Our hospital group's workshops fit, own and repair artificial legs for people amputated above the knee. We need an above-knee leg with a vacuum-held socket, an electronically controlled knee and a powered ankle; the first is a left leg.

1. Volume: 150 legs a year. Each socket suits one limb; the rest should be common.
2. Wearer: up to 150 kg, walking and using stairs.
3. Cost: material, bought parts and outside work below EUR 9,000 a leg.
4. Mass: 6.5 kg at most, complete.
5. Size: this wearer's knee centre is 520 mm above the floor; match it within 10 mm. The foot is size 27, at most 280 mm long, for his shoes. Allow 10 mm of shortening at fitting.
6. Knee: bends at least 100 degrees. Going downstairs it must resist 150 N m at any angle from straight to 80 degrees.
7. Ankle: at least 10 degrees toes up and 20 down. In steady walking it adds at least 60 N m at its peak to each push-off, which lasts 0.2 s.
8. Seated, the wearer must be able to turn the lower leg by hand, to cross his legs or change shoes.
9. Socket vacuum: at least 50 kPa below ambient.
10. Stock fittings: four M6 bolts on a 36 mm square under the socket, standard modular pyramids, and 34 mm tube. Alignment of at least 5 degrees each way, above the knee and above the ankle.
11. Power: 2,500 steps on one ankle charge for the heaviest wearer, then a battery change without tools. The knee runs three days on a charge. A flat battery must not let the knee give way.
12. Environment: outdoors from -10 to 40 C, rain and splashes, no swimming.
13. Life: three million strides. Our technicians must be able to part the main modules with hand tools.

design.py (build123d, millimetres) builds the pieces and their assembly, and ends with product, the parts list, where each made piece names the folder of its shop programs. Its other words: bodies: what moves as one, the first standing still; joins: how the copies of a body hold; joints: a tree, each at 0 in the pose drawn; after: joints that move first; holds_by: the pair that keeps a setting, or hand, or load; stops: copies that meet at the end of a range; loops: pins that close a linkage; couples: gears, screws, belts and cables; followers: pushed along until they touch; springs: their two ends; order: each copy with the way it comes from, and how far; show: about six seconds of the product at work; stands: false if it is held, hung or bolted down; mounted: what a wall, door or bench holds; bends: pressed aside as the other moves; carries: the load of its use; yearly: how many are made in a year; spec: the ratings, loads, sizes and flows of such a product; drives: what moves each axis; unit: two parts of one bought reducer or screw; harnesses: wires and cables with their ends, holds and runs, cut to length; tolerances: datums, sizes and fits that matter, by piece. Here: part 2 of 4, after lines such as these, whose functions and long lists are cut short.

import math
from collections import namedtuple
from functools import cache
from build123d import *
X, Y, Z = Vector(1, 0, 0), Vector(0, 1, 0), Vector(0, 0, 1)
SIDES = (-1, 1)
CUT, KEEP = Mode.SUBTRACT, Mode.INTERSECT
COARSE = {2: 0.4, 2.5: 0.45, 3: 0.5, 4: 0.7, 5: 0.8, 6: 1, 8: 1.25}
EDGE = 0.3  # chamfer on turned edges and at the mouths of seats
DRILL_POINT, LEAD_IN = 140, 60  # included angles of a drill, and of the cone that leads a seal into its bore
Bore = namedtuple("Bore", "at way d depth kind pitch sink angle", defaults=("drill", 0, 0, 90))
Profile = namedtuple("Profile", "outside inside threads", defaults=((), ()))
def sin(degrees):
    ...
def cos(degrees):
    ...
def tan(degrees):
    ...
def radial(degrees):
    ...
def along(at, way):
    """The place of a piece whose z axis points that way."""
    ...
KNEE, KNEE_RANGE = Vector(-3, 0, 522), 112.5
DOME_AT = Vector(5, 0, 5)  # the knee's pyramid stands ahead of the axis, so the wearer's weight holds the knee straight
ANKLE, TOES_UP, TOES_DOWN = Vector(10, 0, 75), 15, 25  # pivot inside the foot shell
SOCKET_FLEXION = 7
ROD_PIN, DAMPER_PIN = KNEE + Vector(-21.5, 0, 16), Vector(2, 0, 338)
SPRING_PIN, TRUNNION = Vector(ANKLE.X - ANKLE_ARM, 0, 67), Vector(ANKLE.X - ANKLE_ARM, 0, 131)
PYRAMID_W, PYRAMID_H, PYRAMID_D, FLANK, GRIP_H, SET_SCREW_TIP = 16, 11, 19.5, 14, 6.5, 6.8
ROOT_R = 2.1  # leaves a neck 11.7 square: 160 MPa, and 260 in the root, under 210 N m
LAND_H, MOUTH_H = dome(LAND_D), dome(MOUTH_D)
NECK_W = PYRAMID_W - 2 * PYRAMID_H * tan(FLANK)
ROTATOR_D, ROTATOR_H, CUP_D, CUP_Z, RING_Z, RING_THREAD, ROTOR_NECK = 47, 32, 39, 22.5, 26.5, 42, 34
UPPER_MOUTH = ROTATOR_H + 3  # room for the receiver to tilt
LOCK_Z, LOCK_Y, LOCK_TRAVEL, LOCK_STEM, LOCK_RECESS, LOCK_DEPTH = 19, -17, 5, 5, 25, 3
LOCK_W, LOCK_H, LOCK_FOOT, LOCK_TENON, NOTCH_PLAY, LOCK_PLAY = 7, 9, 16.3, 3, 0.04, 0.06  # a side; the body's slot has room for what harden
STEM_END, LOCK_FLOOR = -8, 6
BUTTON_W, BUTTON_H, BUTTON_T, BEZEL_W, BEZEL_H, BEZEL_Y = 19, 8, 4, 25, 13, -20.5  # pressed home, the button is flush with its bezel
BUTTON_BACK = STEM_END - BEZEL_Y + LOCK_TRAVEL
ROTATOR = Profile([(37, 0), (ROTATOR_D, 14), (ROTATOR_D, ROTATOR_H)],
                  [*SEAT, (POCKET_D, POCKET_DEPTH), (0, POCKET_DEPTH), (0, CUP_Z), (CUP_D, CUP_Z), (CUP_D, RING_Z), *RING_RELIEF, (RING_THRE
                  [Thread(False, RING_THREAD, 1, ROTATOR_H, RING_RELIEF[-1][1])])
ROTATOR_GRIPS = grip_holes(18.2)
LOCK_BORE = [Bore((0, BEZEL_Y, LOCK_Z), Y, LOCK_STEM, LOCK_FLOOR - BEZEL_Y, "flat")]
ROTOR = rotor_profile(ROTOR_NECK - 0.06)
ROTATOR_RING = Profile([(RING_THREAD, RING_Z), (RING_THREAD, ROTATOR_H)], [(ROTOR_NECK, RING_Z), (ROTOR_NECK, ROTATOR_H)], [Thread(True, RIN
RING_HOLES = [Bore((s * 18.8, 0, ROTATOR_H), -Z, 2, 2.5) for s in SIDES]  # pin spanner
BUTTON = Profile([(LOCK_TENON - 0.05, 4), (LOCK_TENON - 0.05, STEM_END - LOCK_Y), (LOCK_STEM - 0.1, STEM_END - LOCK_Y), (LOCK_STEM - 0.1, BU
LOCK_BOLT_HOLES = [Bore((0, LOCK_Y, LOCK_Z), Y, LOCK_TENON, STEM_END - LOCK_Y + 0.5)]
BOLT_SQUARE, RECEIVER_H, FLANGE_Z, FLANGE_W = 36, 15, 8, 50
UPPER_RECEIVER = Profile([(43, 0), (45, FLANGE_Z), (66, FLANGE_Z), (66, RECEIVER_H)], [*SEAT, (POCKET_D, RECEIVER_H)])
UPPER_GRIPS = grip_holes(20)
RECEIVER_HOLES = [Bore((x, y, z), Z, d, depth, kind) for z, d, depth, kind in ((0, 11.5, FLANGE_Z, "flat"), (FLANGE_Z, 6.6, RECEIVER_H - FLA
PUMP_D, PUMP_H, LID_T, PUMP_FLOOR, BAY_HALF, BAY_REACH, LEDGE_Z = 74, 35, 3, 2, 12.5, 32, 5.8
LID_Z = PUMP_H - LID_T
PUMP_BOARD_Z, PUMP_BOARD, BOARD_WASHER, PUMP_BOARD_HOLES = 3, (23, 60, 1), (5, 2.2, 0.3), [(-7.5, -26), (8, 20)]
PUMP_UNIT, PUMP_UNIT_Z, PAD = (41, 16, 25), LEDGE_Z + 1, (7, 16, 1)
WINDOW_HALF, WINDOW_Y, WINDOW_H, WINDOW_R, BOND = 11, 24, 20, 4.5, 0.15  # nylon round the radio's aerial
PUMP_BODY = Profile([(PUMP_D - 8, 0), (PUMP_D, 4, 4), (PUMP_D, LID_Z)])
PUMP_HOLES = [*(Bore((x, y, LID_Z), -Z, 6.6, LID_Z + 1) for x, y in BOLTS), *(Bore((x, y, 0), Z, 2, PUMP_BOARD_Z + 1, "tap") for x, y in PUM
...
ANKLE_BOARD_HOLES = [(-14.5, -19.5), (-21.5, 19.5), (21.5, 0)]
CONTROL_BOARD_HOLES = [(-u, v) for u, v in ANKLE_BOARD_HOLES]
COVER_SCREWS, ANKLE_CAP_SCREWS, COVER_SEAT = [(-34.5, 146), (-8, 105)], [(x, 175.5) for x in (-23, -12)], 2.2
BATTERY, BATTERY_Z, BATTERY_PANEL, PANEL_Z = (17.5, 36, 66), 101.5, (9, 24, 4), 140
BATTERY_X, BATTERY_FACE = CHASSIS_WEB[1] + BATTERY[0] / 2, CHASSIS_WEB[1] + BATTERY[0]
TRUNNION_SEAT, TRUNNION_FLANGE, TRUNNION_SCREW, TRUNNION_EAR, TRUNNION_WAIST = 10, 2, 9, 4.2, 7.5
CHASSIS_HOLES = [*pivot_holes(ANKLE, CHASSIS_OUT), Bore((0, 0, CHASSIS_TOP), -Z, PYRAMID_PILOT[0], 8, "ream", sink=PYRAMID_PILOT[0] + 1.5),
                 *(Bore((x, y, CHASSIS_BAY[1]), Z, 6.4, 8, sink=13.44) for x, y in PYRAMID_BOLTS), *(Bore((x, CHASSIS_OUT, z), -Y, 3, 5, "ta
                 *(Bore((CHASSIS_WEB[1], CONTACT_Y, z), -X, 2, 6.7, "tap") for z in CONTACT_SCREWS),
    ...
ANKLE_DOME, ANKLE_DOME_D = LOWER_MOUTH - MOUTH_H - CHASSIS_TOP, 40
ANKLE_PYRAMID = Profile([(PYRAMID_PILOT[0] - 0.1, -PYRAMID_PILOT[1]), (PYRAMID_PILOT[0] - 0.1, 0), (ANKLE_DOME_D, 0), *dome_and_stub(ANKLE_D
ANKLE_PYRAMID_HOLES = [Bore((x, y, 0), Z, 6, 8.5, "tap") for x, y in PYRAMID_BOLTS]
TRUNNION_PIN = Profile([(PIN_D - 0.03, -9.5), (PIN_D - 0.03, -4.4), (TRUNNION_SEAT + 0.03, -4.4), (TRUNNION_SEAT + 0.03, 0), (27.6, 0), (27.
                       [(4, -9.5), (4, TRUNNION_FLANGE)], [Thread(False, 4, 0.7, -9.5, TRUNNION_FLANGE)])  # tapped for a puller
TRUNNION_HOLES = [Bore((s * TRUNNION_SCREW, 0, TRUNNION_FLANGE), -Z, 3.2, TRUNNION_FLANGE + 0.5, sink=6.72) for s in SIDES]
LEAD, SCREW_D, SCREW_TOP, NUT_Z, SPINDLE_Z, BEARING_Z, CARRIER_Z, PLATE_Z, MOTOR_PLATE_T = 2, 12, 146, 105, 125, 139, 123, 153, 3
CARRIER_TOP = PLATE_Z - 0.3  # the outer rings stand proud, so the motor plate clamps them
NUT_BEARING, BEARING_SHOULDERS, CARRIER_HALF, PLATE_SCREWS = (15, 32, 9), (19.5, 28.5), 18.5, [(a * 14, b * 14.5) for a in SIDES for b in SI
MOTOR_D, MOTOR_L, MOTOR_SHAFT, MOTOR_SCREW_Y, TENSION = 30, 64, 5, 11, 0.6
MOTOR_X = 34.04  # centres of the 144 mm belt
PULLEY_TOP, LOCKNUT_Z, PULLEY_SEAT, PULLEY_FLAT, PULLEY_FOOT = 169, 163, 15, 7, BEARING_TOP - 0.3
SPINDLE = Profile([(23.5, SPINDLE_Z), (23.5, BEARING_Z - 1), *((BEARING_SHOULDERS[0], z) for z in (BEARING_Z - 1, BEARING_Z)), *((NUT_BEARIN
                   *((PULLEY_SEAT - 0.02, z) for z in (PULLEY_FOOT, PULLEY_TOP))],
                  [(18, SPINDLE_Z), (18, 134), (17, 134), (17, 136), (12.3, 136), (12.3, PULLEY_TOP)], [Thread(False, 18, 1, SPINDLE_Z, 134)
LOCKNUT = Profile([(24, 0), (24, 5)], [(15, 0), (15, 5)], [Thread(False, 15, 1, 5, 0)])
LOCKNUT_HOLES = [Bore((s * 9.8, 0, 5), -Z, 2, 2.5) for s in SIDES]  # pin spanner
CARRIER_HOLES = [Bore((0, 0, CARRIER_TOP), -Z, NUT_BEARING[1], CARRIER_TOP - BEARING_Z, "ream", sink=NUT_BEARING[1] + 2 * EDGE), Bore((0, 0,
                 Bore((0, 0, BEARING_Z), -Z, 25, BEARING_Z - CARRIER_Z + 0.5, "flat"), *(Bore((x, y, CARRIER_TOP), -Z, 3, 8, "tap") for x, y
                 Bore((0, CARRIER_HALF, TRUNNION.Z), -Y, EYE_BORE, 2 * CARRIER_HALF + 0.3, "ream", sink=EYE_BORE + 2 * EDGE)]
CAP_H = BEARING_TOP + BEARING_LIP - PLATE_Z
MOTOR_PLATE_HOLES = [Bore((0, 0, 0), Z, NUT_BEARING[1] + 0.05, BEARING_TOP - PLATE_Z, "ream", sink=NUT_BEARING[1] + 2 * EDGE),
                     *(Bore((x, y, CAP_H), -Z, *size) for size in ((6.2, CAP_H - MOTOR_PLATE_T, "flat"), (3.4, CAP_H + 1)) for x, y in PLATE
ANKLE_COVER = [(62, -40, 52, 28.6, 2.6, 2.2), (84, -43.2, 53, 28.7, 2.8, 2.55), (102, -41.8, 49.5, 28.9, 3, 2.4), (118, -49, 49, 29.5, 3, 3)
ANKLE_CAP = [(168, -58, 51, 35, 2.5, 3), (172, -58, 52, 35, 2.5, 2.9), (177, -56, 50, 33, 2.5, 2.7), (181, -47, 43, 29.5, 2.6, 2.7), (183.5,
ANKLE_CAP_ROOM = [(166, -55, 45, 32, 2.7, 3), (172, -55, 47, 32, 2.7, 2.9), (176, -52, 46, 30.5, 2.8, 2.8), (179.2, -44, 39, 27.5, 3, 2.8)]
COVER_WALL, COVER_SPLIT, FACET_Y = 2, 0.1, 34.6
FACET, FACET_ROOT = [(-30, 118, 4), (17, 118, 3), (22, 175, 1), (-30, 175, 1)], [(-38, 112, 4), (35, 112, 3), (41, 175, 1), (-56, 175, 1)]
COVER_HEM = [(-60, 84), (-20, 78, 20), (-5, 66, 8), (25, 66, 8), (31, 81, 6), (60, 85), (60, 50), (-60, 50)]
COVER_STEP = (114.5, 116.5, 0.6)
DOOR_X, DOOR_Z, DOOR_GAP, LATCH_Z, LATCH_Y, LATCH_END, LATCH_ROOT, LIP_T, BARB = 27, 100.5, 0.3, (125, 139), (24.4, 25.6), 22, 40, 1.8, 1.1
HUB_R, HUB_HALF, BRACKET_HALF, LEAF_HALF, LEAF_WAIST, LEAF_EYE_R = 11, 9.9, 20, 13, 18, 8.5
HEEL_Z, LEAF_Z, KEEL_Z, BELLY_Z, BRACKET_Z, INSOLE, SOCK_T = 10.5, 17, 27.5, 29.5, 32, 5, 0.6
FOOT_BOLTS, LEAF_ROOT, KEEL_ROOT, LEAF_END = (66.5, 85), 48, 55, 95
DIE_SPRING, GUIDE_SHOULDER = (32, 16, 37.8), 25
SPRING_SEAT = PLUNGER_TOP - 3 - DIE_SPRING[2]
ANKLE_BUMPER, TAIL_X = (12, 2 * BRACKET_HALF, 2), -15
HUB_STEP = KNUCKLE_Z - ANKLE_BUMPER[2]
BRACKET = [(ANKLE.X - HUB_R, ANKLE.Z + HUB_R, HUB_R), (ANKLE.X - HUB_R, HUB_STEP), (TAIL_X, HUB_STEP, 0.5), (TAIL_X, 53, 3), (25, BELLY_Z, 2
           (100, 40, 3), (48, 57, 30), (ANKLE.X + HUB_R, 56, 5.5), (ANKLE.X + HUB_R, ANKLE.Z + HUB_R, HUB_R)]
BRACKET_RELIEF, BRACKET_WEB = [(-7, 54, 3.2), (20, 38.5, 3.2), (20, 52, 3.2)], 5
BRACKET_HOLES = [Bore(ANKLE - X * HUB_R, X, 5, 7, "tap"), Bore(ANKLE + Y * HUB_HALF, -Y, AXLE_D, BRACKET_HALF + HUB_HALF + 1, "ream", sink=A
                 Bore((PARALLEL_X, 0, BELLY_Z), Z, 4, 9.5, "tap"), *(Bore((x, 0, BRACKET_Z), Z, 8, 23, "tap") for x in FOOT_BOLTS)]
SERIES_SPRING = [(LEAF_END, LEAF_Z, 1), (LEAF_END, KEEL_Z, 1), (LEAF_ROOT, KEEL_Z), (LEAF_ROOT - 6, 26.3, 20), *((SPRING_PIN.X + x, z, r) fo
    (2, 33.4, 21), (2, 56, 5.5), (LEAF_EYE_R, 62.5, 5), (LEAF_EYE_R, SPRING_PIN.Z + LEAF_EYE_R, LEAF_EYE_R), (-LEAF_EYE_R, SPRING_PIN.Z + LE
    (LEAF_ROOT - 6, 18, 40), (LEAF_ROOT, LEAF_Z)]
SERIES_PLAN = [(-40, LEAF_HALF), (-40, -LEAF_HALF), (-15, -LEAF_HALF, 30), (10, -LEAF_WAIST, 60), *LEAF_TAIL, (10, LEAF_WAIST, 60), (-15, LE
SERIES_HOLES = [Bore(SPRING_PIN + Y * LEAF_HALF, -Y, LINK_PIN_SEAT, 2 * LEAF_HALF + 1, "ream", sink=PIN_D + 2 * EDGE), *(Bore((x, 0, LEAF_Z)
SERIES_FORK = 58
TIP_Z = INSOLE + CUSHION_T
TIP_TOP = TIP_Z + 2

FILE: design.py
KEEL = [(KEEL_ROOT, KEEL_Z), (97, KEEL_Z, 26), (125, TIP_Z, 30), (166, TIP_Z), (166, TIP_TOP), (150, TIP_TOP, 200), (127, TIP_Z + 2.8, 30), (98, BRACKET_Z, 30), (KEEL_ROOT, BRACKET_Z)]
KEEL_PLAN = [(KEEL_ROOT, -LEAF_HALF, 2), (88, -21, 30), (166, -21, 12), (166, 21, 16), (88, 21, 30), (KEEL_ROOT, LEAF_HALF, 2)]
KEEL_HOLES = [Bore((x, 0, BRACKET_Z), -Z, 8.4, BRACKET_Z - KEEL_Z + 1) for x in FOOT_BOLTS]
HEEL = [(LEAF_END, HEEL_Z), (LEAF_END, LEAF_Z), (LEAF_ROOT, LEAF_Z), (LEAF_ROOT - 6, 16.7, 40), (-12, TIP_Z + 3.6, 60), (-36, TIP_TOP, 100), (-52, TIP_TOP), (-52, TIP_Z), (-12, TIP_Z, 30), (LEAF_ROOT - 3, HEEL_Z, 50)]
HEEL_TIP = [(-30, 14.5, 40), (-51, 8, 7), (-51, -8, 7), (-30, -14.5, 40)]
HEEL_PLAN = [*HEEL_TIP, (LEAF_ROOT, -LEAF_WAIST, 60), (LEAF_END, -11, 4), (LEAF_END, 11, 4), (LEAF_ROOT, LEAF_WAIST, 60)]
HEEL_HOLES = [Bore((x, 0, HEEL_Z), Z, 8.4, LEAF_Z - HEEL_Z + 0.5, sink=17.92) for x in FOOT_BOLTS]
HEEL_CUSHION, TOE_CUSHION = [(-30, 14, 40), (-50, 7.5, 7), (-50, -7.5, 7), (-30, -14, 40), (-15, -15, 3), (-15, 15, 3)], (130, 156, -19.5, 19.5, 3)
ANKLE_AXLE_HALF = CHASSIS_OUT - AXLE_SUNK
# The plunger floats on its spring, loose on the screw that keeps it. From 8 degrees toes-up its stem also squeezes a polyurethane buffer, 60 Shore D, 690 N/mm, which ends its travel
BUFFER_FROM, BUFFER_H, PLUNGER_BORE = 8, 13, 6
TOE_BUFFER = Profile(*([(d, 0), (d, BUFFER_H)] for d in (13, 5.2)))
PLUNGER_TRAVEL, BUFFER_GAP = ((PRESSER_X - ANKLE.X) * sin(a) + (PLUNGER_TOP + PRESSER_R - ANKLE.Z) * (1 - cos(a)) for a in (TOES_UP, BUFFER_FROM))
PLUNGER_FOOT = SPRING_SEAT + BUFFER_H + round(BUFFER_GAP, 1)
PLUNGER = Profile([(15, PLUNGER_FOOT), (15, PLUNGER_TOP - 3), (31, PLUNGER_TOP - 3), (31, PLUNGER_TOP)],
                  [(PLUNGER_BORE, PLUNGER_FOOT), (PLUNGER_BORE, SPRING_SEAT + GUIDE_SHOULDER), (10, SPRING_SEAT + GUIDE_SHOULDER), (10, PLUNGER_TOP)])
# Rows as for the socket, then how much wider the front is than the middle, and the depth of the medial arch
SHELL = [(0, -49, 158, 25, 3, 2.5, 0.36, 14), (4, -59, 175, 32, 3, 2.5, 0.3, 6.5), (13, -65, 186, 36, 2.9, 2.5, 0.26, 6), (24, -67, 184, 36.5, 2.9, 2.5, 0.23, 3), (33, -65, 161, 35.5, 2.8, 2.65, 0.17, 1),
         (43, -61, 126, 35, 2.5, 2.75, 0.1, 0), (55, -56, 95, 34.5, 2.3, 2.7, 0.06, 0), (67, -53, 73, 33.8, 2.4, 2.55, 0.03, 0), (77, -52, 63.5, 33.3, 2.5, 2.4, 0, 0)]
SHELL_WELL = [(14, -43, 56, 21, 3, 3), (34, -45.5, 60, 26.5, 2.65, 2.6), (48, -47, 60, 28.9, 2.5, 2.4), (68, -48.2, 60, 29.8, 2.6, 2.4), (79, -48.5, 60, 29.9, 2.5, 2.4)]
POCKET = [(-52, INSOLE), (167, INSOLE), (167, TIP_TOP), (158, TIP_TOP), (103, 42), (45, 62), (45, 29), (-41, 29), (-43.5, TIP_TOP), (-52, TIP_TOP)]  # grips the tips of both leaves
POCKET_PLAN = [*HEEL_TIP, (34, -18.3, 30), (48, -20.6, 30), (88, -21.6, 30), (166, -21, 12), (166, 21, 16), (88, 21.6, 30), (30, 20.6, 80)]
HEEL_BEAD, HEEL_BEAD_Z = (-49.5, -46, -4.5, 4.5, 1.5), TIP_TOP - 0.3
SOLE_T, DRAIN = INSOLE - SOCK_T, (30, 6)
SOLE = [SHELL[0], (2.6, -58.5, 174.5, 31.6, *SHELL[1][4:]), (SOLE_T, *SHELL[1][1:])]
ARCH_X, ARCH_L = 45, 55
TOES = [(209, -18, 12.5, 9.7, 9), (202, 1, 8.5, 9, 0), (196, 13, 8.5, 8.5, 0), (187, 23, 8, 8, -1), (175, 32, 7.5, 7.5, -2)]  # tip x and y, half width, half height, splay
TOE_Z, TOE_L = 21, 80
NAIL = [(0.78, 1.04), (1, 0.56), (1, 2), (0.78, 2)]  # the facet of a toenail, in shares of length and girth

# ---- Places of the modules
THIGH = Pos(KNEE + DOME_AT) * Rot(0, -SOCKET_FLEXION, 0)
AT_ROTATOR = THIGH * Pos(0, 0, MOUTH_H)
AT_RECEIVER = AT_ROTATOR * Pos(0, 0, UPPER_MOUTH)
AT_PUMP = AT_RECEIVER * Pos(0, 0, RECEIVER_H)
AT_SOCKET = AT_PUMP * Pos(0, 0, PUMP_H)
AT_DAMPER = Pos(DAMPER_PIN) * Rot(0, -DAMPER_LEAN, 0)
AT_SCREW = Pos(TRUNNION.X, 0, 0)
AT_MOTOR = Pos(TRUNNION.X + MOTOR_X, 0, PLATE_Z)
AT_CLOSURES = [Pos(at) * Rot(0, -90 - lean, 0) for at, lean in CLOSURES]
PEG_HOLES = [Bore(place.position + Y * s * PEG_Y, -place.z_axis.direction, PEG_D, 6) for place in AT_CLOSURES for s in SIDES]


# ======== Features

def rect(a0, a1, b0, b1, r=0):
    return [(a0, b0, r), (a1, b0, r), (a1, b1, r), (a0, b1, r)]


def centred(a, b, r=0):
    return rect(-a / 2, a / 2, -b / 2, b / 2, r)


def outline(corners):
    """A face through the corners, each rounded by its own radius."""
    spots, bends = [Vector(*c[:2]) for c in corners], []
    for k, (corner, p) in enumerate(zip(corners, spots)):
        r = corner[2] if len(corner) > 2 else 0
        a, b = (spots[k - 1] - p).normalized(), (spots[(k + 1) % len(spots)] - p).normalized()
        half = math.acos(max(-1, a.dot(b))) / 2
        bends.append([p + a * (r / math.tan(half)), p + (a + b).normalized() * (r / math.sin(half) - r), p + b * (r / math.tan(half))] if r else [p])
    edges = []
    for bend, following in zip(bends, bends[1:] + bends[:1]):
        if len(bend) == 3:
            edges.append(Edge.make_three_point_arc(*bend))
        if (following[0] - bend[-1]).length > 1e-6:
            edges.append(Edge.make_line(bend[-1], following[0]))
    return Face(Wire(edges))


def plan(corners, z0, z1, mode=Mode.ADD):
    """Extrudes an (x, y) outline."""
    extrude(Plane.XY.offset(z0) * outline(corners), z1 - z0, dir=Z, mode=mode)


def side(corners, y0, y1, mode=Mode.ADD):
    """Extrudes an (x, z) outline."""
    extrude(Plane.XZ.offset(-y0) * outline(corners), y1 - y0, dir=Y, mode=mode)


def front(corners, x0, x1, mode=Mode.ADD):
    """Extrudes a (y, z) outline."""
    extrude(Plane.YZ.offset(x0) * outline(corners), x1 - x0, dir=X, mode=mode)


def boss(at, way, d, length, mode=Mode.ADD):
    add(Solid.make_cylinder(d / 2, length, Plane(origin=at, z_dir=way)), mode=mode)


def pilot(hole):
    """Diameter and depth of what is drilled before a tap or reamer, and whether it ends in a point."""
    pitch = hole.pitch or COARSE.get(hole.d, 0)
    if hole.kind == "tap":
        return hole.d - pitch, hole.depth + 2 * pitch, True
    if hole.kind == "port":
        return hole.d - pitch, hole.depth + 1.7 * pitch, False
    if hole.kind == "ream" and hole.d <= 20:
        return round(hole.d - 0.2, 1), hole.depth + 0.6, True
    return hole.d, hole.depth, hole.kind == "drill"


def point_length(d):
    return d / 2 * cos(DRILL_POINT / 2) / sin(DRILL_POINT / 2)


def drill(holes):
    for hole in holes:
        d, depth, pointed = pilot(hole)
        mouth = [(hole.sink / 2, 0), (hole.d / 2, (hole.sink - hole.d) / 2 / tan(hole.angle / 2))] if hole.sink else [(hole.d / 2, 0)]
        beyond = [(d / 2, hole.depth), (d / 2, depth)] if depth > hole.depth else []
        section = outline([(0, 0), *mouth, (hole.d / 2, hole.depth), *beyond, (0, depth + pointed * point_length(d))])
        add(along(hole.at, hole.way) * Solid.revolve(Plane.XZ * section, 360, Axis.Z), mode=CUT)


def contour(profile):
    """The closed half section (radius, z, arc), up the outside and down the inside, with its square outer corners chamfered."""
    outside = [(p[0] / 2, p[1], p[2] if len(p) > 2 else 0) for p in profile.outside]
    low, high, inside = outside[0][1], outside[-1][1], list(profile.inside)
    inside = [(0, low)] * (not inside or inside[0][1] > low) + inside + [(0, high)] * (not inside or inside[-1][1] < high)
    arcs = [-p[2] if len(p) > 2 else 0 for p in inside[1:]] + [0]
    loop, out = outside + [(p[0] / 2, p[1], arc) for p, arc in zip(inside, arcs)][::-1], []
    for before, (r, z, arc), after in zip(loop[-1:] + loop, loop, loop[1:] + loop[:1]):
        a, b = Vector(r - before[0], z - before[1]), Vector(after[0] - r, after[1] - z)
        size = next((0.65 * t.pitch for t in profile.threads if t.male and (t.d / 2, t.start) == (r, z)), EDGE)
        if r and not arc and not after[2] and min(a.length, b.length) > 0.9 and a.normalized().cross(b.normalized()).Z > 0.999:
            out += [(r + v.X, z + v.Y, 0) for v in (a.normalized() * -size, b.normalized() * size)]
        else:
            out.append((r, z, arc))
    return out


def turn(profile):
    loop = contour(profile)
    with BuildSketch(Plane.XZ) as section:
        with BuildLine():
            for a, b in zip(loop, loop[1:] + loop[:1]):
                RadiusArc(a[:2], b[:2], -b[2]) if b[2] else Line(a[:2], b[:2])
        make_face()
    revolve(section.sketch, Axis.Z)


def pyramid_flanks(land):
    """Undercuts the stub that stands on the dome."""
    for s in SIDES:
        wedge = [(s * NECK_W / 2, land, ROOT_R), (s * PYRAMID_D, land), (s * PYRAMID_D, land + PYRAMID_H), (s * PYRAMID_W / 2, land + PYRAMID_H)]
        side(wedge, -PYRAMID_D, PYRAMID_D, CUT)
        front(wedge, -PYRAMID_D, PYRAMID_D, CUT)


ROUND = range(0, 360, 10)


def on_row(row, angle):
    z, back, ahead, half, full_front, full_back, flare, arch = (*row, 0, 0)[:8]
    n = full_front if cos(angle) > 0 else full_back
    r = (abs(cos(angle)) ** n + abs(sin(angle)) ** n) ** (-1 / n)
    x, across = (ahead + back) / 2 + (ahead - back) / 2 * r * cos(angle), r * sin(angle)
    hollow = arch * min(across, 0) ** 2 * math.exp(-((x - ARCH_X) / ARCH_L) ** 2)
    return Vector(x, half * across * (1 + flare * r * cos(angle)) + hollow, z)


def hoop(points):
    return Wire([Edge.make_spline(points, periodic=True, parameters=list(range(len(points) + 1)))])


def between(rows, marks, s):
    """The row at s on smooth curves that pass through the rows at their marks and never overshoot."""
    rates = [[(v - u) / (m1 - m0) for u, v in zip(a, b)] for a, b, m0, m1 in zip(rows, rows[1:], marks, marks[1:])]
    slopes = [rates[0], *([2 * p * q / (p + q) if p * q > 0 else 0 for p, q in zip(a, b)] for a, b in zip(rates, rates[1:])), rates[-1]]
    k = max(i for i in range(len(rows) - 1) if i == 0 or marks[i] <= s)
    h = marks[k + 1] - marks[k]
    t = (s - marks[k]) / h
    return [(1 + 2 * t) * (1 - t) ** 2 * a + t * (1 - t) ** 2 * h * p + t * t * (3 - 2 * t) * b + t * t * (t - 1) * h * q for a, b, p, q in zip(rows[k], rows[k + 1], slopes[k], slopes[k + 1])]


def body(rows, grow=0, count=18):
    """A smooth solid through the rows, made larger all round by grow."""
    rows, marks = [(r[0], r[1] - grow, r[2] + grow, r[3] + grow, *r[4:]) for r in rows], [0]
    for a, b in zip(rows, rows[1:]):
        marks.append(marks[-1] + math.hypot(b[0] - a[0], b[3] - a[3]))
    return Solid.make_loft([hoop([on_row(row, a + 180) for a in ROUND]) for row in (between(rows, marks, marks[-1] * k / count) for k in range(count + 1))])


# ======== Socket, protector, covers and foot shell

def socket_point(angle, z, depth=0):
    z, back, ahead, half, *fullness = between(SOCKET_ROWS, [r[0] for r in SOCKET_ROWS], z)
    return on_row((z, back + depth, ahead - depth, half - depth, *fullness), angle)


def on_socket(point, depth):
    """The point of the skin that lies level with a point near it."""
    _, back, ahead, half, *_ = between(SOCKET_ROWS, [r[0] for r in SOCKET_ROWS], point.Z)
    return socket_point(math.degrees(math.atan2(point.Y / half, (2 * point.X - ahead - back) / (ahead - back))), point.Z, depth)


def valve_mound():
    """A flat for the valve's seat that blends into the outer skin, and ends in the middle of the wall."""
    root, hem, knee, rim = ([(VALVE * Pos(radial(a) * (d / 2) + Z * z)).position for a in ROUND] for d, z in ((VALVE_BOSS_D, -20), (VALVE_BLEND_D, 0), (VALVE_BOSS_D + 6, 0), (VALVE_BOSS_D, VALVE_BOSS_H)))
    blend = [hoop([on_socket(a, 0.3) * (1 - t) ** 2 + on_socket(b, 0) * 2 * t * (1 - t) + c * t * t for a, b, c in zip(hem, knee, rim)]) for t in (0, 0.25, 0.5, 0.75, 1)]
    skin = [face for hoops in ([hoop(root), blend[0]], blend) for face in Shell.make_loft(hoops).faces()]
    with BuildPart() as mound:
        add(Solid(Shell([Face(hoop(root)), *skin, Face(blend[-1])])).fix())
        add(Solid.make_loft([hoop([socket_point(a, z, SOCKET_WALL / 2) for a in ROUND]) for z in range(20, 121, 10)]), mode=CUT)
    return mound.part


def make_socket():
    brim = {a: between([(h,) for h in BRIM * 3], range(-360, 720, 30), a)[0] - 2 * BRIM_BEAD for a in ROUND}
    floor, steps = SOCKET_FLOOR + PLATE_T, [k / 24 for k in range(25)]
    outer = [hoop([socket_point(a, brim[a] * t) for a in ROUND]) for t in steps]
    inner = [hoop([socket_point(a, floor + (brim[a] - floor) * t, SOCKET_WALL * (1 + (1 - t) ** 8)) for a in ROUND]) for t in steps]
    bead = [hoop([socket_point(a, brim[a] + BRIM_BEAD * (1 + sin(t)), SOCKET_WALL / 2 - BRIM_BEAD * cos(t)) for a in ROUND]) for t in range(0, 181, 45)]
    skin = [face for hoops in (outer, [outer[-1], *bead, inner[-1]], inner) for face in Shell.make_loft(hoops).faces()]
    with BuildPart() as socket:
        add(Solid(Shell([Face(outer[0]), *skin, Face(inner[0])])).fix())
        add(valve_mound())
        add(VALVE * Pos(0, 0, -15) * Solid.make_cylinder(VALVE_BORE / 2, 30), mode=CUT)
        add(VALVE * along(Z * VALVE_FOOT, -Z) * Solid.make_cone(VALVE_BORE / 2, VALVE_BORE / 2 + 8, 5), mode=CUT)  # no sharp edge toward the limb
        revolve(Plane.XZ * outline([(0, SOCKET_FLOOR), (PLATE_D / 2 + BOND, SOCKET_FLOOR, PLATE_R), (PLATE_D / 2 + BOND, floor + 0.5), (0, floor + 0.5)]), Axis.Z, mode=CUT)
        drill([Bore((x, y, 0), Z, d, SOCKET_FLOOR, "flat") for (x, y), d in PORTS])
    return socket.part


def screw_seats(heights):
    """Sunk seats for the screws that go into the spacers on the frame's lateral wall"""
    for z in heights:
        boss((SPACER_X, FRAME_OUT + SPACER_L, z), Y, 3.4, SCREW_SEAT, CUT)
        add(along((SPACER_X, FRAME_OUT + SPACER_L + SCREW_SEAT, z), Y) * Solid.make_cone(3.2, 3.5, 10), mode=CUT)


@cache
def guard_room():
    with BuildPart() as room:
        add(body(PROTECTOR_ROOM))
        extrude(Plane.XY.offset(EAR_Z - 0.5) * outline(rect(EAR_X - 0.5, -10, -12.6, 12.6, 3)), 58, taper=-1.5)
        plan(rect(SPACER_X - 4, SPACER_X + 10, FRAME_OUT + SPACER_L, 50), 340, 500, CUT)  # land for the spacers
        plan([(SPACER_X - 0.9, -FRAME_OUT - 0.1), (SPACER_X - 1.4, -45), (SPACER_X + 1.4, -45), (SPACER_X + 0.9, -FRAME_OUT - 0.1)], 300, GUARD_SCREWS[1], CUT)  # rib to the medial wall
    return room.part


@cache
def cap_room():
    low, high = CAP_SCREWS
    with BuildPart() as room:
        add(body(KNEE_CAP_ROOM))
        plan(rect(-80, CAP_MOUTH[0], -CAP_MOUTH[1], CAP_MOUTH[1], 10), 545, 565)
        side(rect(SPACER_X - 4, 70, low - 4, high + 4), FRAME_OUT + SPACER_L, 50, CUT)  # land for the spacers
        for z in CAP_SCREWS:  # ribs to the medial wall
            front([(-FRAME_OUT - 0.1, z - 0.9), (-FRAME_OUT - 0.1, z + 0.9), (-45, z + 1.4), (-45, z - 1.4)], SPACER_X - 2, 70, CUT)
    return room.part


def under_pad():
    """The room that the shin guard takes behind the lip of the knee pad."""
    return body(PROTECTOR[:-1] + [(CAP_SEAM, *PROTECTOR[-1][1:])], 0.5)


@cache
def guard_moulding():
    with BuildPart() as crease:
        for back in (0, CREASE_PITCH):
            side([(x - back, *rest) for x, *rest in SHIN_CREASE], -50, 50)
        side(rect(-40, 40, *CUFF_Z), -50, 50)
        side(CALF_BAND, -50, 50)
        add(body(PROTECTOR, -CREASE_DEPTH), mode=CUT)
    with BuildPart() as guard:
        add(body(PROTECTOR))
        add(crease.part, mode=CUT)
        add(body(CLAMP_HUMP))
        for place in AT_CLOSURES:
            extrude(place * outline(centred(CLOSURE[0] + 3, CLOSURE[1] + 3, 5)), 5, dir=place.z_axis.direction * -1)
            extrude(place * outline(centred(CLOSURE[0] + 0.6, CLOSURE[1] + 0.6, 4)), 6, dir=place.z_axis.direction, mode=CUT)
        add(guard_room(), mode=CUT)
        plan(centred(200, 200), CAP_SEAM - 0.4, 500, CUT)
        side(CALF_OPENING, -50, 50, CUT)
        screw_seats(GUARD_SCREWS)
    return guard.part


def make_shin_guard():
    with BuildPart() as guard:
        add(guard_moulding())
        side(rect(-80, -10, 250, 440), -GUARD_SLIT / 2, GUARD_SLIT / 2, CUT)  # it opens down its back
        drill(PEG_HOLES)
    return guard.part


def make_knee_cap():
    with BuildPart() as pad:
        add(body([PROTECTOR[-2], *KNEE_CAP[:-1], (KNEE_CAP[-1][0] + 1, *KNEE_CAP[-1][1:])], PAD_RISE))
        side(KNEE_PAD, -50, 50, KEEP)
        add(under_pad(), mode=CUT)
    with BuildPart() as crease:
        side(CAP_CREASE, -50, 50)
        add(body(KNEE_CAP, -CREASE_DEPTH), mode=CUT)
    with BuildPart() as cap:
        add(body(KNEE_CAP))
        add(crease.part, mode=CUT)
        plan(centred(200, 200), 470, CAP_SEAM, CUT)
        add(pad.part)
        add(cap_room(), mode=CUT)
        side(CALF_OPENING, -50, 50, CUT)
        screw_seats(CAP_SCREWS)
    return cap.part


def make_closure():
    with BuildPart() as closure:
        plan(centred(*CLOSURE[:2], 4), 0, CLOSURE[2])
        for s in SIDES:  # a barbed peg in each edge of the slit
            boss((0, s * PEG_Y, 0), -Z, PEG_D + 0.4, 1)
            add(along((0, s * PEG_Y, -1), -Z) * Solid.make_cone(PEG_D / 2 + 0.35, PEG_D / 2 - 0.2, PEG_L - 1))
    return closure.part


def facet(inset):
    """The flat bulge over a board."""
    sections = [(FACET_ROOT, 20), (FACET, FACET_Y - inset)]
    return Solid.make_loft([(Plane.XZ.offset(-y) * outline([(x - math.copysign(1.3 * inset, x), z + inset, r) for x, z, r in corners])).outer_wire() for corners, y in sections], ruled=True)


def cover_boss(x, z, reach):
    boss((x, CHASSIS_OUT, z), Y, 8.4, reach - CHASSIS_OUT)
    boss((x, CHASSIS_OUT, z), Y, 3.4, 3, CUT)
    boss((x, CHASSIS_OUT + COVER_SEAT, z), Y, 6.2, 15, CUT)


@cache
def housing_half():
    low, high, depth = COVER_STEP
    with BuildPart() as step:
        side(rect(-80, FACET[0][0] + 15, low, high), -5, 50)
        add(body(ANKLE_COVER, -depth), mode=CUT)
    with BuildPart() as housing:
        add(body(ANKLE_COVER))
        add(step.part, mode=CUT)
        add(facet(0))
        add(body(ANKLE_COVER, -COVER_WALL), mode=CUT)
        add(facet(COVER_WALL - 0.3), mode=CUT)
        plan(rect(-80, 80, 0, 50), 64, ANKLE_COVER[-1][0] - 0.2, KEEP)
    return housing.part


@cache
def cover_half():
    edge = DOOR_X - DOOR_GAP
    with BuildPart() as cover:
        add(housing_half())
        side(rect(-80, 80, 50, 180), -1, COVER_SPLIT, CUT)
        side(COVER_HEM, -50, 50, CUT)
        side(rect(edge, 80, DOOR_Z - DOOR_GAP, 180, 3), -50, 50, CUT)
        plan(rect(edge - LIP_T, edge, LATCH_Y[1] + 0.1, 27.8), *LATCH_Z)  # the latch catches behind this lip
        plan(rect(LATCH_END - 3, edge - LIP_T, LATCH_Y[0], LATCH_Y[1] + BARB + 0.4), LATCH_Z[0] - 1, LATCH_Z[1] + 1, CUT)
        for (x, z), reach in zip(COVER_SCREWS, (33, 27.5)):
            cover_boss(x, z, reach)
    return cover.part


def make_lateral_cover():
    with BuildPart() as cover:
        add(cover_half())
        side(rect(ANKLE.X - 9, ANKLE.X + 9, 50, ANKLE.Z + 13, 4), 0, 50, CUT)  # the sensor's cap lies flush in here
    return cover.part


def make_medial_cover():
    with BuildPart() as cover:
        add(cover_half().mirror(Plane.XZ))
    return cover.part


def make_battery_cover():
    (inner, outer), (low, high), catch = LATCH_Y, LATCH_Z, DOOR_X - DOOR_GAP - LIP_T - 0.1
    with BuildPart() as cover:
        add(housing_half())
        side(rect(DOOR_X, 80, DOOR_Z, 180, 3), -50, 50, KEEP)
        for z in (low - 0.8, high):
            side(rect(DOOR_X - 1, LATCH_ROOT, z, z + 0.8), 0, 50, CUT)
        plan([(LATCH_END, inner), (DOOR_X + 5, inner), (DOOR_X + 5, outer), (DOOR_X, outer + 1.5), (DOOR_X, outer), (catch, outer), (catch, outer + BARB), (catch - 0.8, outer + BARB), (LATCH_END, outer - 0.4)], low, high)
        front(rect(2, 8, BATTERY_Z + 4, PANEL_Z - 4, 2), BATTERY_FACE, BATTERY_FACE + 3.8)  # the pack is bonded on these pads
        mirror(about=Plane.XZ)
        front(rect(-BATTERY_PANEL[0] / 2 - 0.3, BATTERY_PANEL[0] / 2 + 0.3, PANEL_Z - 0.3, PANEL_Z + BATTERY_PANEL[1] + 0.3, 4), BATTERY_X, 80, CUT)
    return cover.part


def make_ankle_cap():
    with BuildPart() as cap:
        add(body(ANKLE_CAP))
        add(body(ANKLE_CAP_ROOM), mode=CUT)
        boss((0, 0, CHASSIS_TOP), Z, ANKLE_DOME_D + 0.4, 10, CUT)
        for x, z in ANKLE_CAP_SCREWS:
            cover_boss(x, z, 30.5)
    return cap.part

def toe(tip, y, half_w, half_h, splay):
    sizes = [(0, 0.5), (0.3, 0.98), (0.6, 1), (0.78, 1), (0.9, 0.86), (0.97, 0.55), (1, 0.15)]  # share of the length, share of the girth
    rows = [(TOE_L * t, -half_h * f, half_h * f, half_w * f, 2.2, 2.2) for t, f in sizes]
    with BuildPart() as digit:
        add(body(rows, count=30))
        side([(half_h * f, TOE_L * t) for t, f in NAIL], -half_w, half_w, CUT)
    return Pos(tip, y, TOE_Z) * Rot(0, 0, splay) * Rot(0, 91, 0) * Rot(0, 0, 180) * Pos(0, 0, -TOE_L) * digit.part


@cache
def foot_form():
    with BuildPart() as form:
        add(body(SHELL))
        for size in TOES:
            add(toe(*size))
    return form.part


def pocket(grow):
    """The room round the leaves, made larger all round by grow."""
    profile, shape = (offset(outline(corners), grow, kind=Kind.INTERSECTION, mode=Mode.PRIVATE) if grow else outline(corners) for corners in (POCKET, POCKET_PLAN))
    with BuildPart() as room:
        extrude(Plane.XZ * profile, 30, both=True)
        extrude(Pos(0, 0, 4) * shape, 66, dir=Z, taper=0.6, mode=KEEP)
    return room.part


def heel_bead():
    """It hangs under the shell's lip and pinches the sock onto the heel leaf."""
    with BuildPart() as bead:
        extrude(Pos(0, 0, HEEL_BEAD_Z) * outline(rect(*HEEL_BEAD)), 1.5, dir=Z, taper=-20)
    return bead.part


@cache
def foot_room():
    with BuildPart() as room:
        add(pocket(SOCK_T))
        add(body(SHELL_WELL))
        add(heel_bead(), mode=CUT)
    return room.part


def make_foot_shell():
    # Self-skinning polyurethane foam, stretched over the leaves with a shoehorn. Its last draws out below and the sole is bonded on
    with BuildPart() as shell:
        add(foot_form())
        split(bisect_by=Plane.XY.offset(SOLE_T))
        add(foot_room(), mode=CUT)
    return shell.part


def make_sole():
    with BuildPart() as sole:
        loft([Face(hoop([on_row(row, a) for a in ROUND])) for row in SOLE], ruled=True)
        add(Pos(DRAIN[0], 0) * Solid.make_cone(DRAIN[1] / 2 + 0.2, DRAIN[1] / 2, SOLE_T), mode=CUT)
    return sole.part


def make_sock():
    # Only its part round the leaves
    with BuildPart() as sock:
        add(pocket(SOCK_T))
        add(pocket(0), mode=CUT)
        side(rect(-44.5, 62, SHELL_WELL[0][0], 70), -30, 30, CUT)
    return sock.part


# ======== Socket fittings, pump and adapters

def turned(profile, holes=()):
    with BuildPart() as piece:
        turn(profile)
        drill(holes)
    return piece.part


def make_socket_plate():
    with BuildPart() as plate:
        turn(SOCKET_PLATE)
        drill(PLATE_HOLES)
    return plate.part


def make_valve_seat():
    return turned(VALVE_SEAT)


def pump_pot():
    turn(PUMP_BODY)
    arm = [(BAY_REACH, -BAY_HALF, 4.5), (BAY_REACH, BAY_HALF, 4.5), (BAY_HALF, BAY_HALF, 5.5)]
    plan([(x * cos(a) - y * sin(a), x * sin(a) + y * cos(a), r) for a in (0, 90, 180, 270) for x, y, r in arm], LEDGE_Z, LID_Z, CUT)
    plan(centred(2 * BAY_HALF, 2 * BAY_REACH, 4.5), PUMP_BOARD_Z, LEDGE_Z, CUT)


def make_pump_housing():
    with BuildPart() as housing:
        pump_pot()
        plan(centred(2 * BAY_HALF, 34, 4.5), PUMP_FLOOR, PUMP_BOARD_Z, CUT)  # air under the board
        plan(rect(BAY_REACH - 10.5, BAY_REACH, -BAY_HALF, BAY_HALF, 4.5), PUMP_BOARD_Z, LEDGE_Z, CUT)  # and under the cell
        side(centred(2 * WINDOW_HALF, 2 * WINDOW_H, WINDOW_R), WINDOW_Y, PUMP_D, CUT)
        drill(PUMP_HOLES + JACK_HOLES + SWITCH_HOLES + PUMP_WALL_HOLES)
    return housing.part


def make_radio_window():
    with BuildPart() as window:
        pump_pot()
        side(centred(2 * (WINDOW_HALF - BOND), 2 * (WINDOW_H - BOND), WINDOW_R), WINDOW_Y, PUMP_D, KEEP)
    return window.part


def make_pump_lid():
    inner, outer, depth = PORT_GROOVE
    with BuildPart() as lid:
        turn(PUMP_LID)
        boss((0, 0, LID_T), -Z, outer, depth, CUT)
        boss((0, 0, LID_T), -Z, inner, depth)
        drill(LID_HOLES)
    return lid.part


def make_pump_pad():
    with BuildPart() as pad:
        plan(centred(*PAD[:2], 1), 0, PAD[2])
    return pad.part


def make_upper_receiver():
    with BuildPart() as receiver:
        turn(UPPER_RECEIVER)
        plan(centred(FLANGE_W, FLANGE_W, (FLANGE_W - BOLT_SQUARE) / 2), 0, RECEIVER_H, KEEP)
        drill(RECEIVER_HOLES + UPPER_GRIPS)
    return receiver.part


def lock_slot(inner_end, play=LOCK_PLAY):
    return rect(-LOCK_W / 2 - play, LOCK_W / 2 + play, LOCK_Y, inner_end, 1.6)


def make_lock_bolt():
    # 3 mm of flat flank stand in the rotor's notch: 380 MPa at 45 N m, three times the twist of walking
    with BuildPart() as bolt:
        plan(rect(-LOCK_W / 2, LOCK_W / 2, LOCK_Y, STEM_END, 2), LOCK_FOOT, LOCK_FOOT + LOCK_H)
        drill(LOCK_BOLT_HOLES)
    return bolt.part


def make_rotor():
    with BuildPart() as rotor:
        turn(ROTOR)
        pyramid_flanks(UPPER_MOUTH - MOUTH_H + LAND_H)
        boss((0, 0, CUP_Z), Z, LOCK_RECESS, LOCK_DEPTH, CUT)  # the lock bolt runs free in here
        plan(lock_slot(0, NOTCH_PLAY), CUP_Z, CUP_Z + LOCK_DEPTH, CUT)
    return rotor.part


def make_rotator_body():
    with BuildPart() as rotator:
        turn(ROTATOR)
        side(rect(-20, 20, LOCK_Z - BEZEL_H / 2, LOCK_Z + BEZEL_H / 2), -30, BEZEL_Y, CUT)
        plan(lock_slot(STEM_END + LOCK_TRAVEL + 0.5), LOCK_FOOT - LOCK_PLAY, CUP_Z, CUT)
        drill(LOCK_BORE + ROTATOR_GRIPS)
    return rotator.part


def make_rotator_ring():
    return turned(ROTATOR_RING, RING_HOLES)


def make_release_button():
    with BuildPart() as button:
        turn(BUTTON)
        plan(centred(BUTTON_W, BUTTON_H, 2), 0, BUTTON_BACK + BUTTON_T, KEEP)
    return button.part


def make_button_bezel():
    with BuildPart() as bezel:
        plan(centred(BEZEL_W, BEZEL_H - 0.2, 3.5), 0, BUTTON_T)
        plan(centred(BUTTON_W + 0.6, BUTTON_H + 0.6, 2.3), 0, BUTTON_T, CUT)
    return bezel.part


def make_lower_receiver():
    return turned(LOWER_RECEIVER, LOWER_GRIPS)


def make_tube():
    return turned(TUBE)


# ======== Knee

def make_knee_head():
    with BuildPart() as head:
        side(HEAD, -HEAD_HALF, HEAD_HALF)
        side(rect(-50, SLOT_END, -20, 30), -EYE_W / 2 - EYE_PLAY, EYE_W / 2 + EYE_PLAY, CUT)
        drill(HEAD_HOLES)
    return head.part


def make_knee_pyramid():
    r = SPIGOT_NOTCH / 2
    with BuildPart() as pyramid:
        turn(KNEE_PYRAMID)
        pyramid_flanks(DOME_AT.Z + LAND_H)
        side(rect(-2 * HEAD_BORE, r - DOME_AT.X, -r, r, r), -HEAD_BORE, HEAD_BORE, CUT)  # the knee axle lies in this notch as a cotter
        drill(KNEE_PYRAMID_HOLES)
    return pyramid.part


def make_knee_frame():
    with BuildPart() as frame:
        side(FRAME, -FRAME_OUT, FRAME_OUT)
        boss(KNEE - Y * CHEEK_OUT, Y, 2 * CHEEK_R - 1, 2 * CHEEK_OUT)
        side(rect(-60, BAR_X, 300, 560), -FRAME_IN, FRAME_IN, CUT)
        side(rect(BAR_X, 60, WEB_TOP, 560), -FRAME_IN, FRAME_IN, CUT)
        front(rect(-FRAME_IN, FRAME_IN, 290, BAR_Z, GUSSET_R), BAR_X, WEB_IN, CUT)
        front(rect(-FRAME_IN, FRAME_IN, 290, WEB_FOOT, GUSSET_R), WEB_IN, 60, CUT)
        plan([(BUMPER_X + x, y, r) for x, y, r in centred(*BUMPER_POCKET)], BUMPER_Z, WEB_TOP, CUT)
        for s in SIDES:
            side(FRAME_RELIEF, s * (FRAME_OUT - RELIEF_DEPTH), s * FRAME_OUT, CUT)
        for y, v in KNEE_BOARD_HOLES:
            boss((WEB_OUT, y, KNEE_BOARD_Z + v), X, 5, KNEE_BOARD_X - WEB_OUT)
        drill(FRAME_HOLES + FRAME_PIN_HOLES)
    return frame.part


def axle(half):
    width, depth = AXLE_FLAT
    with BuildPart() as shaft:
        turn(axle_profile(half))
        side(rect(AXLE_D / 2 - depth, AXLE_D, -width / 2, width / 2), -AXLE_D, AXLE_D, CUT)  # flat for the set screw
    return shaft.part


def make_knee_axle():
    return axle(KNEE_AXLE_HALF)


def make_magnet_holder():
    return turned(MAGNET_HOLDER)


def make_sensor_cap():
    """z from the face of the board that is bonded in it, toward the cheek."""
    x0, x1, y0, y1 = ANGLE_BOARD
    out = BOND + ANGLE_WALL
    with BuildPart() as cap:
        boss((0, 0, ANGLE_RISE), -Z, 2 * ANGLE_HOLE + 5.5, ANGLE_WALL)
        plan(rect(x0 - out, x1 + out, y0 - out, y1 + out, 4), -ANGLE_T - ANGLE_WALL, ANGLE_RISE)
        plan(rect(x0 - BOND, x1 + BOND, y0 - BOND, y1 + BOND, 3), -ANGLE_T, ANGLE_RISE, CUT)
        plan(rect(-ANGLE_NOTCH / 2, ANGLE_NOTCH / 2, 0, 20), -0.3, ANGLE_RISE, CUT)  # the plug is potted in here
        drill([Bore((s * ANGLE_HOLE, 0, 0), Z, 2.2, ANGLE_RISE) for s in SIDES])
    return cap.part


def make_flexion_stop():
    low, high = STOP_Z
    with BuildPart() as stop:
        front([(-HEAD_HALF, low, 1), (HEAD_HALF, low, 1), (HEAD_HALF, high, GUSSET_R - 3), (-HEAD_HALF, high, GUSSET_R - 3)], KNEE.X, WEB_IN)
        side([*STOP_FACE, (WEB_IN, high), (WEB_IN, low)], -FRAME_IN, FRAME_IN, KEEP)
        drill(STOP_HOLES)
    return stop.part


def make_extension_bumper():
    with BuildPart() as bumper:
        plan(centred(*BUMPER[:2]), 0, BUMPER[2])
    return bumper.part


def make_tube_clamp():
    with BuildPart() as clamp:
        side(FORK, -FRAME_IN, FRAME_IN)
        plan([(x, y, 3 if x > 0 else 6) for x, y, _ in centred(CLAMP_D, CLAMP_D)], CLAMP_HEAD, 360, KEEP)
        front(rect(-FORK_HALF, FORK_HALF, FORK_FLOOR, 360), -CLAMP_D, CLAMP_D, CUT)
        boss((0, 0, CLAMP_FOOT), Z, COLLAR_D, EAR_Z - CLAMP_FOOT)
        with BuildSketch(Plane.XY.offset(EAR_Z)) as collar:
            Circle(COLLAR_D / 2)
            add(outline(rect(EAR_X, -10, *EAR_Y)))
            fillet(collar.vertices().filter_by_position(Axis.X, -20, -10), 8.5)
        extrude(amount=CLAMP_HEAD - EAR_Z)
        front(rect(-SLIT / 2, SLIT / 2, CLAMP_FOOT - 5, TUBE_TOP - 1, SLIT / 2), EAR_X, -10, CUT)
        drill(CLAMP_HOLES + CLAMP_PIN_HOLES)
    return clamp.part


def bay_wall(x0, x1):
    """The rim of the electronics bay with its screw lugs."""
    front(rect(-FRAME_OUT + 0.3, FRAME_OUT - 0.3, *BAY_Z, 3), x0, x1)
    front(rect(-FRAME_OUT + 0.3 + BAY_WALL, FRAME_OUT - 0.3 - BAY_WALL, BAY_Z[0] + BAY_WALL, BAY_Z[1] - BAY_WALL, 1), x0, x1, CUT)
    for y, z in BAY_SCREWS:
        front(rect(y - math.copysign(4, y), math.copysign(FRAME_OUT - 0.3, y), z - 4, z + 4, 3), x0, x1)


def make_bay_gasket():
    # Closed-cell foam
    with BuildPart() as gasket:
        bay_wall(WEB_OUT, WEB_OUT + GASKET_T)
        drill([Bore((WEB_OUT, y, z), X, GASKET_STOP, GASKET_T) for y, z in BAY_SCREWS])
    return gasket.part


def make_bay_cover():
    foot, roof, hood = WEB_OUT + GASKET_GAP, BAY_LOW - 1.5, CELL_D / 2 + 0.4
    with BuildPart() as cover:
        bay_wall(foot, roof)
        front(rect(-FRAME_OUT + 0.3, FRAME_OUT - 0.3, *BAY_Z, 3), roof, BAY_LOW)
        chamfer(cover.faces().sort_by(Axis.X)[-1].edges(), 1.4)
        plan([(foot, -hood - 1.5), (CELL_X + hood + 1.5, -hood - 1.5, hood), (CELL_X + hood + 1.5, hood + 1.5, hood), (foot, hood + 1.5)], CELL_Z - 2.5, BAY_Z[1])
        front(rect(-14, 14, RESERVE_Z - 1.5, CELL_Z, 3), roof, BAY_LOW + 1.5)  # blister over the reserve capacitor
        front(rect(-12.5, 12.5, RESERVE_Z, CELL_Z - 2.5, 1.5), roof, BAY_LOW, CUT)
        plan([(foot, -hood), (CELL_X + hood, -hood, hood - 1), (CELL_X + hood, hood, hood - 1), (foot, hood)], CELL_Z - 1, BAY_Z[1] - BAY_WALL, CUT)
        front(rect(-13, 13, CELL_Z - 3, BAY_Z[1] - BAY_WALL), foot, roof, CUT)
        side(rect(foot - 3, foot + 4, ANGLE_LEAD_Z - 2.5, ANGLE_LEAD_Z + 2.5, 2), 20, 26, CUT)  # the angle sensor's lead is potted here
        for y, z in BAY_SCREWS:
            boss((WEB_OUT, y, z), X, GASKET_STOP, GASKET_GAP)  # seats on the frame when the foam is squeezed by a third
            boss((WEB_OUT, y, z), X, 2.4, 10, CUT)
            front(rect(y - 2.3, y + 2.3, z - 2.3, z + 2.3, 2.3), BAY_SEAT, BAY_LOW, CUT)
    return cover.part


def make_coil_holder():
    with BuildPart() as holder:
        side([(-32.2, 381, 2), (-36.7, 407, 2), (-48, 407), (-56, 401), (-56, 379), (-44, 379)], -FRAME_IN, FRAME_IN)
        plan([(-20, -FRAME_IN), (FRAME_BACK + 1, -FRAME_IN), (-57, -7), (-57, 7), (FRAME_BACK + 1, FRAME_IN), (-20, FRAME_IN)], 370, 410, KEEP)
        add(COIL * Solid.make_cylinder(40, 20), mode=CUT)
        drill([Bore((x, s * FRAME_IN, z), Y * -s, 4, 6.5, "flat") for s in SIDES for x, z in COIL_SCREWS])
    return holder.part


# ======== Damper

def make_damper_foot():
    with BuildPart() as foot:
        turn(DAMPER_FOOT)
        for s in SIDES:
            side(rect(-15, 15, -15, FOOT_SHOULDER), s * FOOT_FLAT, s * 15, CUT)
        drill(DAMPER_FOOT_HOLES)
    return foot.part


def make_accumulator_piston():
    return turned(STORE_PISTON)


def make_valve_block():
    with BuildPart() as block:
        plan(rect(*BLOCK_X, -BLOCK_HALF, BLOCK_HALF, 4), BLOCK_FOOT, BLOCK_TOP)
        drill(BLOCK_HOLES)
    return block.part


def plain_spool():
    width, depth = SPOOL_SLOT
    with BuildPart() as spool:
        turn(SPOOL)
        for s in SIDES:
            side(rect(s * BLADE_T / 2, s * SPOOL_D, BLADE_Z - BLADE_H / 2, BLADE_Z + BLADE_H / 2), -SPOOL_D, SPOOL_D, CUT)
        plan(centred(10, width), 0, depth, CUT)
        drill(SPOOL_HOLES)
    return spool.part


def make_valve_spool():
    root, out = SPOOL_LAND / 2 - NOTCH_DEPTH, radial(NOTCH_AT - 90)
    with BuildPart() as spool:
        add(plain_spool())
        extrude(Plane(Z * BLADE_Z, out, out.cross(Z)) * outline([(root, 0), (root + 1, -1), (root + 1, 1)]), SPOOL_D / 2, both=True, mode=CUT)
    return spool.part


def make_extension_spool():
    with BuildPart() as spool:
        add(make_valve_spool().mirror(Plane.XZ))
    return spool.part


def make_cylinder_jacket():
    with BuildPart() as flute:
        revolve(Plane.XZ * outline([(0, FLUTE_Z[0] - FLUTE_D / 2), (FLUTE_D / 2, FLUTE_Z[0] - FLUTE_D / 2, FLUTE_D / 2), (FLUTE_D / 2, FLUTE_Z[1] + FLUTE_D / 2, FLUTE_D / 2), (0, FLUTE_Z[1] + FLUTE_D / 2)]), Axis.Z)
    with BuildPart() as jacket:
        turn(JACKET)
        with PolarLocations(FLUTE_R, FLUTES):
            add(flute.part, mode=CUT)
    return jacket.part


def make_cylinder_liner():
    return turned(LINER, LINER_PORTS)


def make_gland():
    return turned(GLAND, GLAND_HOLES)


def make_rod_guide():
    return turned(ROD_GUIDE)


def make_piston():
    return turned(PISTON, PISTON_HOLES)


def make_piston_rod():
    with BuildPart() as rod:
        turn(ROD)
        side(rect(-ROD_EYE_R, ROD_EYE_R, -ROD_L, ROD_EYE_Z + ROD_EYE_R, ROD_EYE_R), -EYE_W / 2, EYE_W / 2, KEEP)
        drill(ROD_HOLES)
    return rod.part


def make_rod_eye():
    with BuildPart() as eye:
        side([(-EYE_R, EYE_R, EYE_R), (-EYE_R, -3, 7), (-5, -EYE_SHANK), (5, -EYE_SHANK), (EYE_R, -3, 7), (EYE_R, EYE_R, EYE_R)], -EYE_W / 2, EYE_W / 2)
        drill(EYE_HOLES)
    return eye.part


def make_spring(coil):
    return sleeve(coil.outer, coil.outer - 2 * coil.wire, coil.fitted)


# ======== Ankle and foot

def make_ankle_pyramid():
    with BuildPart() as pyramid:
        turn(ANKLE_PYRAMID)
        pyramid_flanks(ANKLE_DOME + LAND_H)
        drill(ANKLE_PYRAMID_HOLES)
    return pyramid.part

def make_ankle_chassis():
    with BuildPart() as chassis:
        side(CHASSIS, -CHASSIS_OUT, CHASSIS_OUT)
        for s in SIDES:
            plan([(x, s * y) for x, y in PRESSER_FLANK], 70, PRESSER_TOP, CUT)
            for u, v in ANKLE_BOARD_HOLES:
                boss((ANKLE_BOARD_AT[0] + u, s * CHASSIS_OUT, ANKLE_BOARD_AT[1] + v), Y * s, 4.4, ANKLE_BOARD_Y - CHASSIS_OUT)
        front(rect(-CHASSIS_IN, CHASSIS_IN, *CHASSIS_BAY, 6.2), -50, CHASSIS_WEB[0], CUT)
        front(rect(-HUB_GAP, HUB_GAP, 50, 100), -50, CHASSIS_WEB[0], CUT)
        side(rect(*LEAD_WINDOW), -30, 30, CUT)
        drill(CHASSIS_HOLES)
    return chassis.part


def make_presser_shoe():
    with BuildPart() as shoe:
        boss((PRESSER_X, -SHOE_HALF, PLUNGER_TOP + PRESSER_R), Y, 2 * PRESSER_R, 2 * SHOE_HALF)
        side(rect(SHOE_BACK, PRESSER_END, PLUNGER_TOP - 1, PRESSER_Z[0]), -SHOE_HALF, SHOE_HALF, KEEP)
        drill(SHOE_HOLES)
    return shoe.part


def make_trunnion():
    slant = math.degrees(math.asin((TRUNNION_WAIST - TRUNNION_EAR) / TRUNNION_SCREW))
    tip, waist = TRUNNION_WAIST / sin(slant), TRUNNION_WAIST / cos(slant)
    with BuildPart() as trunnion:
        turn(TRUNNION_PIN)
        plan([(tip, 0, TRUNNION_EAR), (0, waist, TRUNNION_WAIST), (-tip, 0, TRUNNION_EAR), (0, -waist, TRUNNION_WAIST)], -TRUNNION_SEAT, TRUNNION_FLANGE, KEEP)
        drill(TRUNNION_HOLES)
    return trunnion.part


def make_carrier():
    with BuildPart() as carrier:
        plan(centred(2 * CARRIER_HALF - 1, 2 * CARRIER_HALF, 4), BEARING_Z - 1, CARRIER_TOP)
        plan(centred(31, 2 * CARRIER_HALF, 9), CARRIER_Z, BEARING_Z - 1)
        drill(CARRIER_HOLES)
    return carrier.part


def make_motor_plate():
    with BuildPart() as plate:
        plan([(-18, -CARRIER_HALF, 4), (20, -CARRIER_HALF, 10), (MOTOR_X + 14, -15, 11), (MOTOR_X + 14, 15, 11), (20, CARRIER_HALF, 10), (-18, CARRIER_HALF, 4)], 0, MOTOR_PLATE_T)
        plan([(-18, -CARRIER_HALF, 4), (18, -CARRIER_HALF), (18, CARRIER_HALF), (-18, CARRIER_HALF, 4)], MOTOR_PLATE_T, CAP_H)
        boss((0, 0, 0), Z, BEARING_SHOULDERS[1], CAP_H, CUT)  # its lip holds the outer rings down
        for y, d in ((-MOTOR_SCREW_Y, 3.4), (0, 10.1), (MOTOR_SCREW_Y, 3.4)):  # slots to tension the belt
            plan(rect(MOTOR_X - d / 2 - TENSION, MOTOR_X + d / 2 + TENSION, y - d / 2, y + d / 2, d / 2), 0, MOTOR_PLATE_T, CUT)
        drill(MOTOR_PLATE_HOLES)
    return plate.part


def make_nut_spindle():
    with BuildPart() as spindle:
        turn(SPINDLE)
        side(rect(PULLEY_FLAT, 12, PULLEY_FOOT, PULLEY_TOP), -10, 10, CUT)  # the flat drives the pulley
    return spindle.part


def make_locknut():
    return turned(LOCKNUT, LOCKNUT_HOLES)


def make_ankle_axle():
    return axle(ANKLE_AXLE_HALF)


def make_foot_bracket():
    with BuildPart() as bracket:
        side(BRACKET, -BRACKET_HALF, BRACKET_HALF)
        for s in SIDES:
            side(rect(-10, 30, HUB_STEP, 100), s * HUB_HALF, s * BRACKET_HALF, CUT)
            side(BRACKET_RELIEF, s * BRACKET_WEB, s * BRACKET_HALF, CUT)
        boss((PARALLEL_X, 0, SPRING_SEAT), Z, DIE_SPRING[0] + 1, DIE_SPRING[2], CUT)
        drill(BRACKET_HOLES)
    return bracket.part


def make_ankle_bumper():
    with BuildPart() as bumper:
        plan(centred(*ANKLE_BUMPER[:2]), 0, ANKLE_BUMPER[2])
    return bumper.part


def make_series_spring():
    # 1,500 N/mm at the eye. A stride takes it from -290 MPa at heel strike to +320 at push-off, or +510 at the drive's peak of 2.9 kN
    with BuildPart() as spring:
        side(SERIES_SPRING, -LEAF_WAIST - 1, LEAF_WAIST + 1)
        plan(SERIES_PLAN, 0, 90, KEEP)
        side(rect(-50, 0, SERIES_FORK, 90), -EYE_W / 2 - EYE_PLAY, EYE_W / 2 + EYE_PLAY, CUT)
        drill(SERIES_HOLES)
    return spring.part


def foot_leaf(profile, shape, holes):
    with BuildPart() as leaf:
        side(profile, -30, 30)
        plan(shape, 0, 50, KEEP)
        drill(holes)
    return leaf.part


def make_forefoot_spring():
    return foot_leaf(KEEL, KEEL_PLAN, KEEL_HOLES)


def make_heel_spring():
    return foot_leaf(HEEL, HEEL_PLAN, HEEL_HOLES)


def cushion(shape):
    with BuildPart() as pad:
        plan(shape, INSOLE, TIP_Z)
    return pad.part


def make_heel_cushion():
    return cushion(HEEL_CUSHION)


def make_toe_cushion():
    return cushion(rect(*TOE_CUSHION))


def make_plunger():
    return turned(PLUNGER)


def make_toe_buffer():
    return turned(TOE_BUFFER)


# ======== Circuit boards

PUMP_BOARD_EDGE = centred(*PUMP_BOARD[:2], 3)
KNEE_BOARD_EDGE = centred(*KNEE_BOARD[:2], 1)
ANKLE_BOARD_EDGE = centred(*ANKLE_BOARD[:2], 2)
ANGLE_BOARD_EDGE = rect(*ANGLE_BOARD, 3)
LINK_NETS = ["RUN", "+3V3", "GND", *(f"{side}_{phase}" for phase in "ABC" for side in ("HIGH", "LOW")), "CURRENT", "LEVEL"]
HALL_NETS = ["+3V3", "GND", "HALL_A", "HALL_B", "HALL_C", "HEAT"]


def bare_board(edge, thickness, holes):
    with BuildPart() as board:
        plan(edge, 0, thickness)
        drill([Bore((x, y, 0), Z, 2.2, thickness) for x, y in holes])
    return board.part


def make_pump_board():
    return bare_board(PUMP_BOARD_EDGE, PUMP_BOARD[2], PUMP_BOARD_HOLES)


def make_knee_board():
    return bare_board(KNEE_BOARD_EDGE, KNEE_BOARD[2], KNEE_BOARD_HOLES)


def make_angle_board():
    return bare_board(ANGLE_BOARD_EDGE, ANGLE_T, [])


def make_drive_board():
    return bare_board(ANKLE_BOARD_EDGE, ANKLE_BOARD[2], ANKLE_BOARD_HOLES)


def make_control_board():
    return bare_board(ANKLE_BOARD_EDGE, ANKLE_BOARD[2], CONTROL_BOARD_HOLES)


def sleeve(outer, inner, length):
    with BuildPart() as piece:
        boss((0, 0, 0), Z, outer, length)
        if inner:
            boss((0, 0, 0), Z, inner, length, CUT)
    return piece.part


# ======== Bought parts

HEADS = {"ISO4762": {5: (8.5, 5)}, "ISO7045": {2: (4, 1.6)}, "ISO7380": {3: (5.7, 1.65), 6: (10.5, 3.3)}}
